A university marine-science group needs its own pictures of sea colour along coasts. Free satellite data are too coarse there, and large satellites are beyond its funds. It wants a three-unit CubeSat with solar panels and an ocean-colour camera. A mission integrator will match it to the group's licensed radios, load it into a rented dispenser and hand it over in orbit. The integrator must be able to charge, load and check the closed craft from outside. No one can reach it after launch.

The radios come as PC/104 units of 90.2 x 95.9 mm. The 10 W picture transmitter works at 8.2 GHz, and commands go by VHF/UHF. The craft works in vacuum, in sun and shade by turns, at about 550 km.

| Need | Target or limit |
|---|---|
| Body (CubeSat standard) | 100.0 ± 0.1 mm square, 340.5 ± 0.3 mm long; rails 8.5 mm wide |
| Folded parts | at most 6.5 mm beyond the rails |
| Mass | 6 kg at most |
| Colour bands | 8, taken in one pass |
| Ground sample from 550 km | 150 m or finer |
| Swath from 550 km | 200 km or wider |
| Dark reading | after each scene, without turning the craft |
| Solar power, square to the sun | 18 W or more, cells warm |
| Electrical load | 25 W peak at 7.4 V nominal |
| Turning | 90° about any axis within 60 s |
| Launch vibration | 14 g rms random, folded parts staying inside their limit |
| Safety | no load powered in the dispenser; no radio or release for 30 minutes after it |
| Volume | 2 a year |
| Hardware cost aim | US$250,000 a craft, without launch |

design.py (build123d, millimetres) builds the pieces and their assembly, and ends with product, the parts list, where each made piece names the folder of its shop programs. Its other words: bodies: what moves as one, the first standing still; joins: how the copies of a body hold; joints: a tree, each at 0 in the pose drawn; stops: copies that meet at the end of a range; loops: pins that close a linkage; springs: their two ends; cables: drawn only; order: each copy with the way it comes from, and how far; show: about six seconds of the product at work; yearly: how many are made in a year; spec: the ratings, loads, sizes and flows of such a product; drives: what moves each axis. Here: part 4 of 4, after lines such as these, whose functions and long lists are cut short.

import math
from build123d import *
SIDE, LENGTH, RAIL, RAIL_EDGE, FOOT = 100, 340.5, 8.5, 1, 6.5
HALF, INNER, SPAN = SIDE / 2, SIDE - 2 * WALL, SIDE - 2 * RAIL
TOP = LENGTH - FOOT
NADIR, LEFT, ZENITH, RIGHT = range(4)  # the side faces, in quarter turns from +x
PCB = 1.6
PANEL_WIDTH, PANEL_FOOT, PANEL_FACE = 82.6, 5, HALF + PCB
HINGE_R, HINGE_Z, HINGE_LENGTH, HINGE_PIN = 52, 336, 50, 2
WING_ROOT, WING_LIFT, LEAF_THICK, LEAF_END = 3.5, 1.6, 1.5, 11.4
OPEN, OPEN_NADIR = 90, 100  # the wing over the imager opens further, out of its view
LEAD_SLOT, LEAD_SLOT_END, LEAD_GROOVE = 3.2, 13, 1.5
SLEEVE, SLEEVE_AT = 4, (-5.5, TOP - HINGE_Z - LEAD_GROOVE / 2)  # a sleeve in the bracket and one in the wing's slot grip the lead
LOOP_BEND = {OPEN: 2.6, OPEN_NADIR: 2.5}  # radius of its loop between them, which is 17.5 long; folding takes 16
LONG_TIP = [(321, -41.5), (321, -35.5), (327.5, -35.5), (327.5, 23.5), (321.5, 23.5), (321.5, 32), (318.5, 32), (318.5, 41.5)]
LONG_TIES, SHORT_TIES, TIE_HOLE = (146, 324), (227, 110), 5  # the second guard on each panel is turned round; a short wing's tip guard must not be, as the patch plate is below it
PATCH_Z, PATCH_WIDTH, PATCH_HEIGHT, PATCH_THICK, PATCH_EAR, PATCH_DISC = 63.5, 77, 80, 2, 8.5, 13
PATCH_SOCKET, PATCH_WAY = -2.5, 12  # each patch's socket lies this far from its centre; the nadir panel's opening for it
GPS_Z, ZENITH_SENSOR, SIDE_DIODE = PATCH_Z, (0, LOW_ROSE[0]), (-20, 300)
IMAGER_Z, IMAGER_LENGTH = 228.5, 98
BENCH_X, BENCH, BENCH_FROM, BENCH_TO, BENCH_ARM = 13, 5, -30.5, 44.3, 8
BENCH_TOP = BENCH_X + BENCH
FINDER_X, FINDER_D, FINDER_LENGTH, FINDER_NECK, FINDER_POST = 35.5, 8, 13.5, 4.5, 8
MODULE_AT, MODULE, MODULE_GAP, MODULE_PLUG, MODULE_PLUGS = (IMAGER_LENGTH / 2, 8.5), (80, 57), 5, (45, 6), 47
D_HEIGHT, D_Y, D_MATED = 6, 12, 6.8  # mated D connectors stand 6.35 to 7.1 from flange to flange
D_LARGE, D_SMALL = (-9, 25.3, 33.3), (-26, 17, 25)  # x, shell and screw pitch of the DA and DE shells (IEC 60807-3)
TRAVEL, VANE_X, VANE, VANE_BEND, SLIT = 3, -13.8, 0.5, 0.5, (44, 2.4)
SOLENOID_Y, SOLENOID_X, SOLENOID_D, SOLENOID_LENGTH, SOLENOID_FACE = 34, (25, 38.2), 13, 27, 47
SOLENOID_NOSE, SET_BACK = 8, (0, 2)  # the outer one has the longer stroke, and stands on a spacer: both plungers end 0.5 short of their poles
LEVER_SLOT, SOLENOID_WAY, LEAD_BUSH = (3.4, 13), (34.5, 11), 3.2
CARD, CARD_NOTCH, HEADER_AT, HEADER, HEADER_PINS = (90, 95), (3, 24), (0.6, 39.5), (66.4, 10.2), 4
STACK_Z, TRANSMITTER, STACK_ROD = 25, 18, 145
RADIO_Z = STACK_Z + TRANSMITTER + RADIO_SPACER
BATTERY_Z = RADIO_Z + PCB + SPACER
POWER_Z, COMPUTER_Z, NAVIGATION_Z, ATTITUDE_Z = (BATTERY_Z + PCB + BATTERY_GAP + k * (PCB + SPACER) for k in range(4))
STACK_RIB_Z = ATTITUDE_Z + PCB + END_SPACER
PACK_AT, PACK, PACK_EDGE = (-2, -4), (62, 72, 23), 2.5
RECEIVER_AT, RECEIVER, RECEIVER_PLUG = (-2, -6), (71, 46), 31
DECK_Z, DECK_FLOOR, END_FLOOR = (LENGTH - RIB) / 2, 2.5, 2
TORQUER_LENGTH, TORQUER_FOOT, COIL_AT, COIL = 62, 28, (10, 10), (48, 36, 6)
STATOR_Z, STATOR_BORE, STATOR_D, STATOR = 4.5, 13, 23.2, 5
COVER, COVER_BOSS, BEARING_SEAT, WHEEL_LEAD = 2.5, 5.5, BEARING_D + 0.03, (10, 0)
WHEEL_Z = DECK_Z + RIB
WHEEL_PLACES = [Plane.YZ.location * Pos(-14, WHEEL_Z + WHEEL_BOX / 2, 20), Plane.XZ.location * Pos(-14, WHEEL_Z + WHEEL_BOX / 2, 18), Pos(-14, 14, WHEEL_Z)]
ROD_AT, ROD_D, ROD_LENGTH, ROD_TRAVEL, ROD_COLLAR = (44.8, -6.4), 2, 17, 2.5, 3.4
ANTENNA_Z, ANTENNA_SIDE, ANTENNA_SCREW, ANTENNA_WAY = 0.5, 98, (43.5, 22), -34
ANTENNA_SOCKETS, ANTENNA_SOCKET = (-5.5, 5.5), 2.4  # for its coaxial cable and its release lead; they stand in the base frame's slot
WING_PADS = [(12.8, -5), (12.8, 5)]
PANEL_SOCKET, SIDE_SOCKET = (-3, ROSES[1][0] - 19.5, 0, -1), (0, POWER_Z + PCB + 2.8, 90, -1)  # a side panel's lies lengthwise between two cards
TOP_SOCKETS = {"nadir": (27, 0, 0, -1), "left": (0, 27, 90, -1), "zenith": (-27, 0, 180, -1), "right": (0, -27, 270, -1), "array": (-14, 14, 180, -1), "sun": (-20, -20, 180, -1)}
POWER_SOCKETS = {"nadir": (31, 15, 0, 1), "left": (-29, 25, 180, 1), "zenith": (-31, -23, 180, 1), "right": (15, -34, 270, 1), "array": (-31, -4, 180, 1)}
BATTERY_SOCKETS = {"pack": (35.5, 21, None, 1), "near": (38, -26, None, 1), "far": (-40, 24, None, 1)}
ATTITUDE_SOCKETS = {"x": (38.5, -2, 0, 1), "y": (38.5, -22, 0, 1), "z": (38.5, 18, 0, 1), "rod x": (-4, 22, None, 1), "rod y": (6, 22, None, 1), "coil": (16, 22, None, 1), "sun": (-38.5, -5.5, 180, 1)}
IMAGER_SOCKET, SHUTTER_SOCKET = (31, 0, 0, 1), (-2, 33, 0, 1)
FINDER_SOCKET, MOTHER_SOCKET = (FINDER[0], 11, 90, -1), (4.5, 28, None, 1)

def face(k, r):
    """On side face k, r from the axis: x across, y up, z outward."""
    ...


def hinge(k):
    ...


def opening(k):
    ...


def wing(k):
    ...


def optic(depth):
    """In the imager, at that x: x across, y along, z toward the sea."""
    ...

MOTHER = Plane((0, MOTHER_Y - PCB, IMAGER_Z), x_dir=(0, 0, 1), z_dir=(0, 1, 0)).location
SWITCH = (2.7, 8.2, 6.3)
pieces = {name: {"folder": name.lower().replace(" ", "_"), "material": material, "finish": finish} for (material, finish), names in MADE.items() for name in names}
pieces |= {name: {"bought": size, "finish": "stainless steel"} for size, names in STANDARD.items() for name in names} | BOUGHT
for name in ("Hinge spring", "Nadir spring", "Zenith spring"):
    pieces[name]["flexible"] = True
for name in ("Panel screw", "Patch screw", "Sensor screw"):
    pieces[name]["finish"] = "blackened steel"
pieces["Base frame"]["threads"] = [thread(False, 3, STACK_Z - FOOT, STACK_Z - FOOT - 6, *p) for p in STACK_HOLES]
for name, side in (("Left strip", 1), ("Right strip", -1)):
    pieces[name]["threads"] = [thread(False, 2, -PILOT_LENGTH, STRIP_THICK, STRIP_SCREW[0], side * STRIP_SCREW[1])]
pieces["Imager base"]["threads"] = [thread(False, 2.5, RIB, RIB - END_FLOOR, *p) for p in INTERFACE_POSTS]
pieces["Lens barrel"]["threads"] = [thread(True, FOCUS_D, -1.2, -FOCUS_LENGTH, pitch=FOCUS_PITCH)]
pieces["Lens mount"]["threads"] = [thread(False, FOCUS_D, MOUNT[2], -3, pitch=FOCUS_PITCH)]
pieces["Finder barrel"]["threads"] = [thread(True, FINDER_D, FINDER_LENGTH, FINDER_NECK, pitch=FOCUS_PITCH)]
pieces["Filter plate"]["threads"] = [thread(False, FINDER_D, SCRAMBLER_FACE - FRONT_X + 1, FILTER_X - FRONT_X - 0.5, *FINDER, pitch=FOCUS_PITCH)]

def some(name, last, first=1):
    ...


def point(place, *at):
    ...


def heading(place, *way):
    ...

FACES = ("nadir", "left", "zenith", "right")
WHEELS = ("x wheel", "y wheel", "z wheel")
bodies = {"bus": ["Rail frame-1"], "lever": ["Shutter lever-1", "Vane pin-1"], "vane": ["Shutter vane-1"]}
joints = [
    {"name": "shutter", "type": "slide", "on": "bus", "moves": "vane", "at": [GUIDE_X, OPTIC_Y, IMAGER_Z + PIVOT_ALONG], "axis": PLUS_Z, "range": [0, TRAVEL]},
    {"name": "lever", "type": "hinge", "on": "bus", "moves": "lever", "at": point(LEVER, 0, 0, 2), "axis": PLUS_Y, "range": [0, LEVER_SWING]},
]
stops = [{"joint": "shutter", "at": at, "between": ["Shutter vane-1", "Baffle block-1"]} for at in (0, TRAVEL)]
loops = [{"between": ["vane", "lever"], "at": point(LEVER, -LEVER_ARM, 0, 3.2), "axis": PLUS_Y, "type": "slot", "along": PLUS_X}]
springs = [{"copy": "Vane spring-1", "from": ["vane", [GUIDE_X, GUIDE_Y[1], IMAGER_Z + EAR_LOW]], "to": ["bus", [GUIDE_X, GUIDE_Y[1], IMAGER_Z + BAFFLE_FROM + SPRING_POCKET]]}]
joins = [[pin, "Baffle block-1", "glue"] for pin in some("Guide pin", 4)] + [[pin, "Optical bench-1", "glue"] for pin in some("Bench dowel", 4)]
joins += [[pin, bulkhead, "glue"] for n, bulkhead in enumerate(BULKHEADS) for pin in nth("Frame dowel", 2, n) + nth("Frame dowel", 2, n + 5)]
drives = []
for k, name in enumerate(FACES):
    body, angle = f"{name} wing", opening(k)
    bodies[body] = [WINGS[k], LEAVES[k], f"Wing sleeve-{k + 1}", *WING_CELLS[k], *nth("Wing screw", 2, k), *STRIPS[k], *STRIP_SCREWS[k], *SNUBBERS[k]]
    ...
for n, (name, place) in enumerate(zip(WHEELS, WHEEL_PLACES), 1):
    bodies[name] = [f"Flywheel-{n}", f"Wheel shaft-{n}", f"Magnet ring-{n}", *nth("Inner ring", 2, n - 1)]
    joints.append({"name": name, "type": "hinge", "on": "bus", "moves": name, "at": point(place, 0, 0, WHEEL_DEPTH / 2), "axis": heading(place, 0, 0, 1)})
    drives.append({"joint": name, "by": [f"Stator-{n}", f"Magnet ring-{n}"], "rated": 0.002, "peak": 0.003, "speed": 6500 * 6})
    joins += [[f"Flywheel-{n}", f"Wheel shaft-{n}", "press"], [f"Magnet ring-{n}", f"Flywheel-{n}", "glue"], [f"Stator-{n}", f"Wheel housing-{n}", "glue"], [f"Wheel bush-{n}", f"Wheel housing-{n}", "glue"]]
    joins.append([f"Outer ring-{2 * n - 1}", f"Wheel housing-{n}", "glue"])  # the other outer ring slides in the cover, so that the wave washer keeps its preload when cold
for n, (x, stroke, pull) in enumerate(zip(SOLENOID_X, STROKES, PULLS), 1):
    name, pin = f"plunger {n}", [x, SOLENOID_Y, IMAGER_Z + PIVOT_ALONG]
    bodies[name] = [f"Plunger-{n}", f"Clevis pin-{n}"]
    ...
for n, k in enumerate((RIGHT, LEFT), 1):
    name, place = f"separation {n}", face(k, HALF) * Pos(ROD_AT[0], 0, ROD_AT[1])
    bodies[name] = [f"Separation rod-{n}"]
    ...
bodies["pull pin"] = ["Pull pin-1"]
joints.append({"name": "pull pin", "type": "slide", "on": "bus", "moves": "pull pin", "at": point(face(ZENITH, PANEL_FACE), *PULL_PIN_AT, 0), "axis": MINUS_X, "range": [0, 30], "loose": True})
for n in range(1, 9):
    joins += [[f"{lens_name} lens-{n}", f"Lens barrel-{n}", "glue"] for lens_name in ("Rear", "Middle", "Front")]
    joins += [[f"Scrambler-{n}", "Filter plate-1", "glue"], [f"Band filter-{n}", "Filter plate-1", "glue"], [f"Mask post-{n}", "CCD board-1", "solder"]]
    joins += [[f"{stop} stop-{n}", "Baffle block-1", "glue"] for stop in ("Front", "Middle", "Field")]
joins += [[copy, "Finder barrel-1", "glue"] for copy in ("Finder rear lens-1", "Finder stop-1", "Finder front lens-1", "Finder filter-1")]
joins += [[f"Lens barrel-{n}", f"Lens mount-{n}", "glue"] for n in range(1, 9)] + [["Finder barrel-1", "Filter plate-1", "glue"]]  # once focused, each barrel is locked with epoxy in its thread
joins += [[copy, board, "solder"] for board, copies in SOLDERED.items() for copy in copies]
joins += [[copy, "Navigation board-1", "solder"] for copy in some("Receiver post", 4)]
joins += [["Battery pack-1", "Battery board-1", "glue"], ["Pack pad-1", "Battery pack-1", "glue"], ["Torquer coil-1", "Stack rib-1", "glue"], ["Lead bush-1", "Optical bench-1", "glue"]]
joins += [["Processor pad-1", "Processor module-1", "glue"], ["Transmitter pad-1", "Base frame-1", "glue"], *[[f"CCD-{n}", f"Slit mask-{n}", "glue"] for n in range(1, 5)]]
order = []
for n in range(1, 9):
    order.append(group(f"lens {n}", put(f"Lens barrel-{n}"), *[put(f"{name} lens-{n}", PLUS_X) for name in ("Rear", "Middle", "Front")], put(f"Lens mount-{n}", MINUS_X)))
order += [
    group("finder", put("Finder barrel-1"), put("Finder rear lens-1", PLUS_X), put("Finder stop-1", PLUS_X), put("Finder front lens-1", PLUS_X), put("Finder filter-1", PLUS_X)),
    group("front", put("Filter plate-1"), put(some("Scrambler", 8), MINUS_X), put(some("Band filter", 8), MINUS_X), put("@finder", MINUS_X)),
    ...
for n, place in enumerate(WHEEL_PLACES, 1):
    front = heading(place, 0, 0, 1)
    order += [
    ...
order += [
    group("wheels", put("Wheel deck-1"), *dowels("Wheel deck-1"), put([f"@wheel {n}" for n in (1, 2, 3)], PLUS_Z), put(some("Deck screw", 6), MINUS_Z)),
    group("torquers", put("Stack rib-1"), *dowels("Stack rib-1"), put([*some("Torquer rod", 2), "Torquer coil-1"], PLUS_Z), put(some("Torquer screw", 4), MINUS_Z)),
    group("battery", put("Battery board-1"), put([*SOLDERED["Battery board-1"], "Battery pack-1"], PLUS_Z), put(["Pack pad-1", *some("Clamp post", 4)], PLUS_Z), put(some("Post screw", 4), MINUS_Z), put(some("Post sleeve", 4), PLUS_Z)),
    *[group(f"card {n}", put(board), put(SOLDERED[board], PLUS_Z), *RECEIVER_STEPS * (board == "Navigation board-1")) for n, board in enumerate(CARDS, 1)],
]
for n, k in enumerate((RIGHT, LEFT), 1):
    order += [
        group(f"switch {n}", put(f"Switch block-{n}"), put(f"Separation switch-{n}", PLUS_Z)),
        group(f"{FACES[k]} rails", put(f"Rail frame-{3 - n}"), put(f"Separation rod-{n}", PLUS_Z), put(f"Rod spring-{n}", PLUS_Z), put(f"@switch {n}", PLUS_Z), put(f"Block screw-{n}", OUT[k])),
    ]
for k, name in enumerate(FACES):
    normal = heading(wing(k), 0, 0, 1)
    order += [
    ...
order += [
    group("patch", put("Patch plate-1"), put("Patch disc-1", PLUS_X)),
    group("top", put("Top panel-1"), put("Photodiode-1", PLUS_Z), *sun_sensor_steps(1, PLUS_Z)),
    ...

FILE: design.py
# Rails
#   Strings    16.8 V 0.44 A from each long wing and 19.2 V from the short pair: wing leads, diodes on the top panel, array harness, and on the power board two chargers (8.2 V, 1.47 A each), each with a blocking diode and a fuse;
#              9.6 V (9 V warm) 0.44 A from each of three body panels: panel leads, blocking diodes and a third charger (8.1 V) on the power board
#   CHARGE     3 A: the chargers, through the pull pin's back-to-back switch on the power board, the stack header and both separation switches' stages on the battery board, to PACK
#   PACK       7.4 V 40 Wh, 5.7 A peak, 10 A fuse: pack lead, then both separation switches' stages in series on the battery board, stack header
#   MAIN       PACK behind the pull pin's switch on the power board. The pin, or either rod pressed home, parts both the battery and the sun from every drive, radio, controller and heater
#   ARMED      the pull pin's contact, down the stack header: both separation switches return through it, so the pin also opens their stages
#   Each branch of MAIN has its own current limiter on the power board, which the keeper switches:
#     VBAT     1 A, on by itself: the computer, navigation and battery boards, which make their own logic supplies, and the pack's heater
#     DRIVES   2.1 A, 1.1 A drawn: the attitude board
#     IMAGER   3 A, 1.45 A drawn and 2.5 A for a dark reading: computer board, imager harness, 3 A fuse and slow start on the interface board
#     DOWNLINK 2.1 A, 1.35 A drawn: down the stack header and through the radio's pins to the transmitter, with its data lines
#     +5V      2 A converter, off until the keeper's 30 minutes have run: radio, antenna module and, limited to 1 A, KNIFE for the line cutters alone
#     +3V3     2 A converter: radio, antenna module and, through a 50 mA switch, the zenith sun sensor
#   Service socket, on the zenith face: charges the pack through a fuse and a diode with every switch open, and brings out the bus and the computer's loader and console
# Drivers and inputs
#   3 wheels, 0.3 A each, with their Hall sensors: DRV8847 bridges (1 A) on the attitude board, wheel leads; they brake electrically
#   3 torquers, 5 V 0.08 A at most: DRV8837 bridges on the attitude board, torquer leads
#   2 solenoids, 0.55 A each: low-side switches with diodes on the interface board, solenoid leads; one is crossed, so that their fields cancel
#   16 line cutters, 5 V 0.33 A each, one wing at a time: first and spare on their own wires and low-side switches
#   Pack heater, 0.11 A: a 0.25 A fuse and a switch in each of its leads on the battery board, pack lead
#   Zenith sun sensor: its panel's lead, to an I2C port of the keeper that nothing else shares
#   Top panel's sun sensors and magnetometer: sun harness to the attitude board, which carries the gyro
#   4 CCDs, 15 V: clock drivers on the CCD board, twelve clamps and converters on the analog board; finder: its lead to the motherboard
#   Patch, whips and navigation antenna: a coaxial cable each; the last also feeds its amplifier on the zenith panel; the whips' release by the antenna lead. There is no fan
BLACK_WIRE, WHITE_WIRE, RED_WIRE, COAX, LINE = "black plastic", "white plastic", "#b02018 plastic", "#b58a5a plastic", "white plastic"


def laid(d, finish, *corners, body="bus"):
    """A cable along these corners, each rounded to a little over three diameters' radius."""
    points = [Vector(*corner) for corner in corners]
    ways = [(b - a).normalized() for a, b in zip(points, points[1:])]
    through = [(points[0], ways[0])]
    for corner, before, after in zip(points[1:], ways, ways[1:]):
        tangent = 3.2 * d * math.tan(math.radians(before.get_angle(after)) / 2)
        through += [(corner - before * tangent, before), (corner + after * tangent, after)]
    return {"d": d, "finish": finish, "through": [[body, [round(v, 2) for v in at], [round(v, 3) for v in way]] for at, way in through + [(points[-1], ways[-1])]]}


def mouth(board, socket, out=0):
    """Where a lead leaves its socket, or a point so far out along it; `board` is a place or the height of a card."""
    x, y, way, side = socket
    place = (board if isinstance(board, Location) else Pos(0, 0, board)) * Pos(x, y, PCB if side > 0 else 0)
    return point(place, 0, 0, side * (4.7 + out)) if way is None else point(place * Rot(0, 0, way), 2.7 + out, 0, side * 1.8)


def leaving(board, socket, out):
    return mouth(board, socket), mouth(board, socket, out)


def entering(board, socket, out):
    return leaving(board, socket, out)[::-1]


def slack_loop(k):
    """A wing lead's three bends, from the bracket's sleeve up over the pin toward the wing's: x and z in the hinge, and the angle that it runs at."""
    r = LOOP_BEND[opening(k)]
    centres = Vector(WING_ROOT, WING_LIFT + LEAD_GROOVE / 2 + r).rotate(Axis.Z, opening(k) - OPEN) - Vector(SLEEVE_AT[0], SLEEVE_AT[1] + r)  # from the first bend to the last
    spread = math.acos(centres.length / (4 * r))
    rise, crest = math.pi / 2 + math.atan2(centres.Y, centres.X) + spread, math.pi + 2 * spread
    bends = [(*SLEEVE_AT, 0)]
    for turn in [rise / 2] * 2 + [-crest / 3] * 3:
        (x, z, way), chord = bends[-1], 2 * r * math.sin(abs(turn) / 2)
        bends.append((x + chord * math.cos(way + turn / 2), z + chord * math.sin(way + turn / 2), way + turn))
    return bends


# Leads are laced, and spot-bonded every 30 mm; the wings' are plugged into the top panel before it goes on, and soldered to the wings last
cables = []
for k, name in enumerate(FACES):
    for (x, y), lane in zip(WING_PADS, (-0.6, 0.6)):  # through the sleeve in the wing's slot, in a slack loop over the pin, and through the sleeve in the bracket's groove
        run = [(f"{name} wing", wing(k), (x, y, PCB + 0.4), (0, -y, 1)), (f"{name} wing", wing(k), (LEAD_SLOT_END - 2, 0.3 * y, PCB + 0.4), (-7, -y, -3)),
               *[(f"{name} wing", wing(k), (WING_ROOT + along, lane, LEAD_GROOVE / 2), (-1, 0, 0)) for along in (SLEEVE, 0)],
               *[("bus", hinge(k), (u, lane, z), (-math.cos(way), 0, -math.sin(way))) for u, z, way in [*slack_loop(k)[::-1], (SLEEVE_AT[0] - SLEEVE, SLEEVE_AT[1], 0)]],
               ("bus", Pos(mouth(TOP, TOP_SOCKETS[name])) * Rot(0, 0, 90 * k), (0, lane, 0), (-1, 0, 0))]
        cables.append({"d": 0.8, "finish": BLACK_WIRE, "through": [[body, point(place, *at), heading(place, *Vector(*way).normalized())] for body, place, at, way in run]})
    for tie in LONG_TIES if k % 2 else SHORT_TIES:  # what stays on the wing of a parted tie line
        cables.append(laid(0.3, LINE, *[point(wing(k), tie, side * TIE_HOLE, z) for side, z in ((-1, 0), (-1, PCB + 0.4), (1, PCB + 0.4), (1, 0))], body=f"{name} wing"))

BEHIND, BESIDE, SHAFT, LANE, CHANNEL_Z = -47.1, 46.4, 45.5, 5.5, TOP - 3.4  # behind the imager; beside the cards; through the bulkheads' ways; the two lanes there; under the zenith hinge
OVER_COIL, UNDER_DECK, ROD_Z = STACK_RIB_Z + 11, WHEEL_Z - DECK_FLOOR - 1.5, STACK_RIB_Z + DECK_FLOOR + 5
LOOP_Z, LOOP_R, BACK_Z = COMPUTER_Z - 3.5, 16, IMAGER_Z + SOLENOID_FACE - SOLENOID_LENGTH


def down_the_back(name, side):
    """Its loop in the top frame's tray lets the top panel be lifted 30 mm and unplugged."""
    start, lane = leaving(TOP, TOP_SOCKETS[name], 4.3 if side < 0 else 5), side * LANE
    turn = start[1][0]
    return (*start, (turn, side * 34, CHANNEL_Z), (-35.5, side * 34, CHANNEL_Z), (-35.5, lane, CHANNEL_Z), (BEHIND, lane, CHANNEL_Z), (BEHIND, lane, IMAGER_Z - 15), (-SHAFT, lane, IMAGER_Z - 35))


def panel_lead(k, out, *way):
    """Its loop over the power board lets the panel be drawn 50 mm off and unplugged."""
    start, end = leaving(face(k, HALF), SIDE_SOCKET if k in (LEFT, RIGHT) else PANEL_SOCKET, out), entering(POWER_Z, POWER_SOCKETS[FACES[k]], 6)
    across = Vector(*heading(face(k, HALF), 1, 0, 0))
    loop = way or [point(face(k, LOOP_R), across.dot(Vector(*at)), LOOP_Z, 0) for at in (start[1], end[0])]
    return laid(1.5, WHITE_WIRE, *start, *loop, (*end[0][:2], LOOP_Z), *end)


def wheel_lead(n, out, lane, *way):
    """It is bonded in the deck's tray, and hangs out of the open side until it is plugged at the card's edge."""
    end = entering(ATTITUDE_Z, ATTITUDE_SOCKETS["xyz"[n]], 5.4)
    x, y, z = end[0]
    down = [(x, lane, UNDER_DECK)] + [(x, lane, z)] * (lane != y)
    return laid(1.5, WHITE_WIRE, *[point(WHEEL_PLACES[n], *WHEEL_LEAD, depth) for depth in (STATOR_Z, -out)], *way, (30, lane, UNDER_DECK), *down, *end)


def antenna_lead(y, finish):
    """Its loop in the base frame's tray lets the antenna module be held 60 mm off and plugged."""
    far, turn = math.copysign(33, y), ANTENNA_WAY + 8
    return laid(1.1, finish, (-33, y, RADIO_Z + 6), (-SHAFT, y, RADIO_Z + 6), (-SHAFT, y, STACK_Z - 4), (turn, y, STACK_Z - 4), (turn, far, STACK_Z - 8), (ANTENNA_WAY, far, STACK_Z - 8),
                (ANTENNA_WAY, y, STACK_Z - 8), (ANTENNA_WAY, y, FOOT + ANTENNA_SOCKET))


cables += [
    laid(1.5, RED_WIRE, *down_the_back("array", 1), (-SHAFT, LANE, NAVIGATION_Z + 8), (-SHAFT, POWER_SOCKETS["array"][1], COMPUTER_Z), *entering(POWER_Z, POWER_SOCKETS["array"], 11.8)),
    laid(1.3, WHITE_WIRE, *down_the_back("sun", -1), *entering(ATTITUDE_Z, ATTITUDE_SOCKETS["sun"], 4.3)),
    panel_lead(NADIR, 5), panel_lead(ZENITH, 10), panel_lead(RIGHT, 6),
    panel_lead(LEFT, 6, (-9, 46.4, LOOP_Z), (-42.7, 46.4, LOOP_Z), (-42.7, 32, LOOP_Z), (-LOOP_R, 32, LOOP_Z), (-LOOP_R, 20, LOOP_Z)),
    wheel_lead(0, 6, ATTITUDE_SOCKETS["x"][1], (14, -8.5, WHEEL_Z + 9), (14, -8.5, UNDER_DECK)),
    wheel_lead(1, 6, -6, (11, -13, WHEEL_Z + 18), (11, -13, UNDER_DECK)),
    wheel_lead(2, WHEEL_Z - UNDER_DECK, 1.5),
    laid(1, RED_WIRE, (-20, -26.5, ROD_Z), (-20, -19, OVER_COIL), (-4, 4, OVER_COIL), *entering(ATTITUDE_Z, ATTITUDE_SOCKETS["rod x"], 3)),
    laid(1, RED_WIRE, (-26.5, 28, ROD_Z), (-19, 28, OVER_COIL), *entering(ATTITUDE_Z, ATTITUDE_SOCKETS["rod y"], 16.2)),
    laid(1, RED_WIRE, (ATTITUDE_SOCKETS["coil"][0], COIL_AT[1] + COIL[1] / 2, ROD_Z - 2), *entering(ATTITUDE_Z, ATTITUDE_SOCKETS["coil"], 10.8)),
    laid(2.6, WHITE_WIRE, *[(D_LARGE[0], D_Y, IMAGER_Z - below) for below in (18, 27)], (44.3, D_Y, IMAGER_Z - 27), (44.3, LANE, WHEEL_Z + 6), (44.3, LANE, NAVIGATION_Z + 8), *entering(COMPUTER_Z, IMAGER_SOCKET, 10.6)),
    *[laid(0.9, RED_WIRE, (x, SOLENOID_WAY[0], BACK_Z - back), *[(depth, SOLENOID_WAY[0], IMAGER_Z + SOLENOID_WAY[1] - side * 0.6) for depth in (x, BENCH_X - 3)],
           *entering(IMAGER_Z + D_HEIGHT, (SHUTTER_SOCKET[0], SHUTTER_SOCKET[1] + side * 1.25, *SHUTTER_SOCKET[2:]), 3)) for x, back, side in zip(SOLENOID_X, SET_BACK, (-1, 1))],
    laid(1.1, WHITE_WIRE, *leaving(optic(BENCH_TOP + FINDER_POST), FINDER_SOCKET, 3.7), (BENCH_TOP + 6.2, -2, IMAGER_Z + 17.4), *entering(MOTHER, MOTHER_SOCKET, 20)),
    # each antenna's cable has a loop of 45 mm or more, so that it is drawn out through the wall and plugged before its plate goes on
    laid(1.1, COAX, *[(x, 0, PATCH_Z + PATCH_SOCKET) for x in (PANEL_FACE - 2.6, SHAFT - 0.8)], (BESIDE, 7, PATCH_Z - 8), (BESIDE, 33, PATCH_Z - 8), (BESIDE, 33, PATCH_Z - 16), (BESIDE, 0, PATCH_Z - 20),
         (BESIDE, 0, STACK_Z + 9), (CARD[0] / 2 - CARD_NOTCH[0], 0, STACK_Z + 9)),
    *map(antenna_lead, ANTENNA_SOCKETS, (COAX, WHITE_WIRE)),
    laid(1.1, COAX, *[(x, 0, GPS_Z + PATCH_SOCKET) for x in (2.6 - HALF, -43.6)], (-43.6, 0, GPS_Z + 11), (-41, -30, GPS_Z + 11), (-41, -30, GPS_Z + 19), (-43.6, 0, GPS_Z + 19),
         (-43.6, 0, COMPUTER_Z + 5), *[(x, RECEIVER_AT[1], NAVIGATION_Z + 2 * PCB + MODULE_GAP + 1.8) for x in (-43.6, RECEIVER_AT[0] - RECEIVER_PLUG - 3.5)]),
    *[laid(1, WHITE_WIRE, *[(side * x, -side * 38, z) for x, z in ((ROD_AT[0] + 1, ROD_LENGTH + 0.4 + SWITCH[2]), (BESIDE, RADIO_Z - 6), (BESIDE, BATTERY_Z + 11.3))], *entering(BATTERY_Z, BATTERY_SOCKETS[name], 5)) for side, name in ((1, "near"), (-1, "far"))],
    laid(2.6, RED_WIRE, (PACK_AT[0] + PACK[0] / 2, 0, BATTERY_Z + 19.3), (BATTERY_SOCKETS["pack"][0], 7, BATTERY_Z + 19.3), mouth(BATTERY_Z, BATTERY_SOCKETS["pack"], 13), mouth(BATTERY_Z, BATTERY_SOCKETS["pack"], 2.4)),
]

WING_ANGLES = {f"{name} wing": opening(k) for k, name in enumerate(FACES)}
product = {
    "name": "3U ocean-colour CubeSat",
    "yearly": 2,
    "pieces": pieces, "bodies": bodies, "joins": joins, "joints": joints, "stops": stops, "loops": loops, "springs": springs, "drives": drives, "cables": cables, "order": order,
    "show": [
        {"move": WING_ANGLES, "seconds": 1.5},  # folded for the dispenser
        {"move": {"pull pin": 30}, "seconds": 0.4},  # armed
        {"move": {name: 0 for name in WING_ANGLES}, "seconds": 1.2},  # the lines are cut
        {"move": {f"{name} door": 90 for name in FACES}, "seconds": 0.6},
        {"move": {name: 1080 for name in WHEELS}, "seconds": 1.8, "steady": True},  # it turns to the sea
        {"move": {"shutter": TRAVEL}, "seconds": 0.5},  # dark reading after the scene
        {"move": {"shutter": 0}, "seconds": 0.4},
    ],
    "spec": {"grams": 5000, "size": [None, 2 * (HINGE_R + LONG_TIP[2][0]), None], "volts": 7.4, "watts": 25, "hot": {"Battery pack-1": 25, **dict.fromkeys(some("Line cutter", 16), 200)}},
}
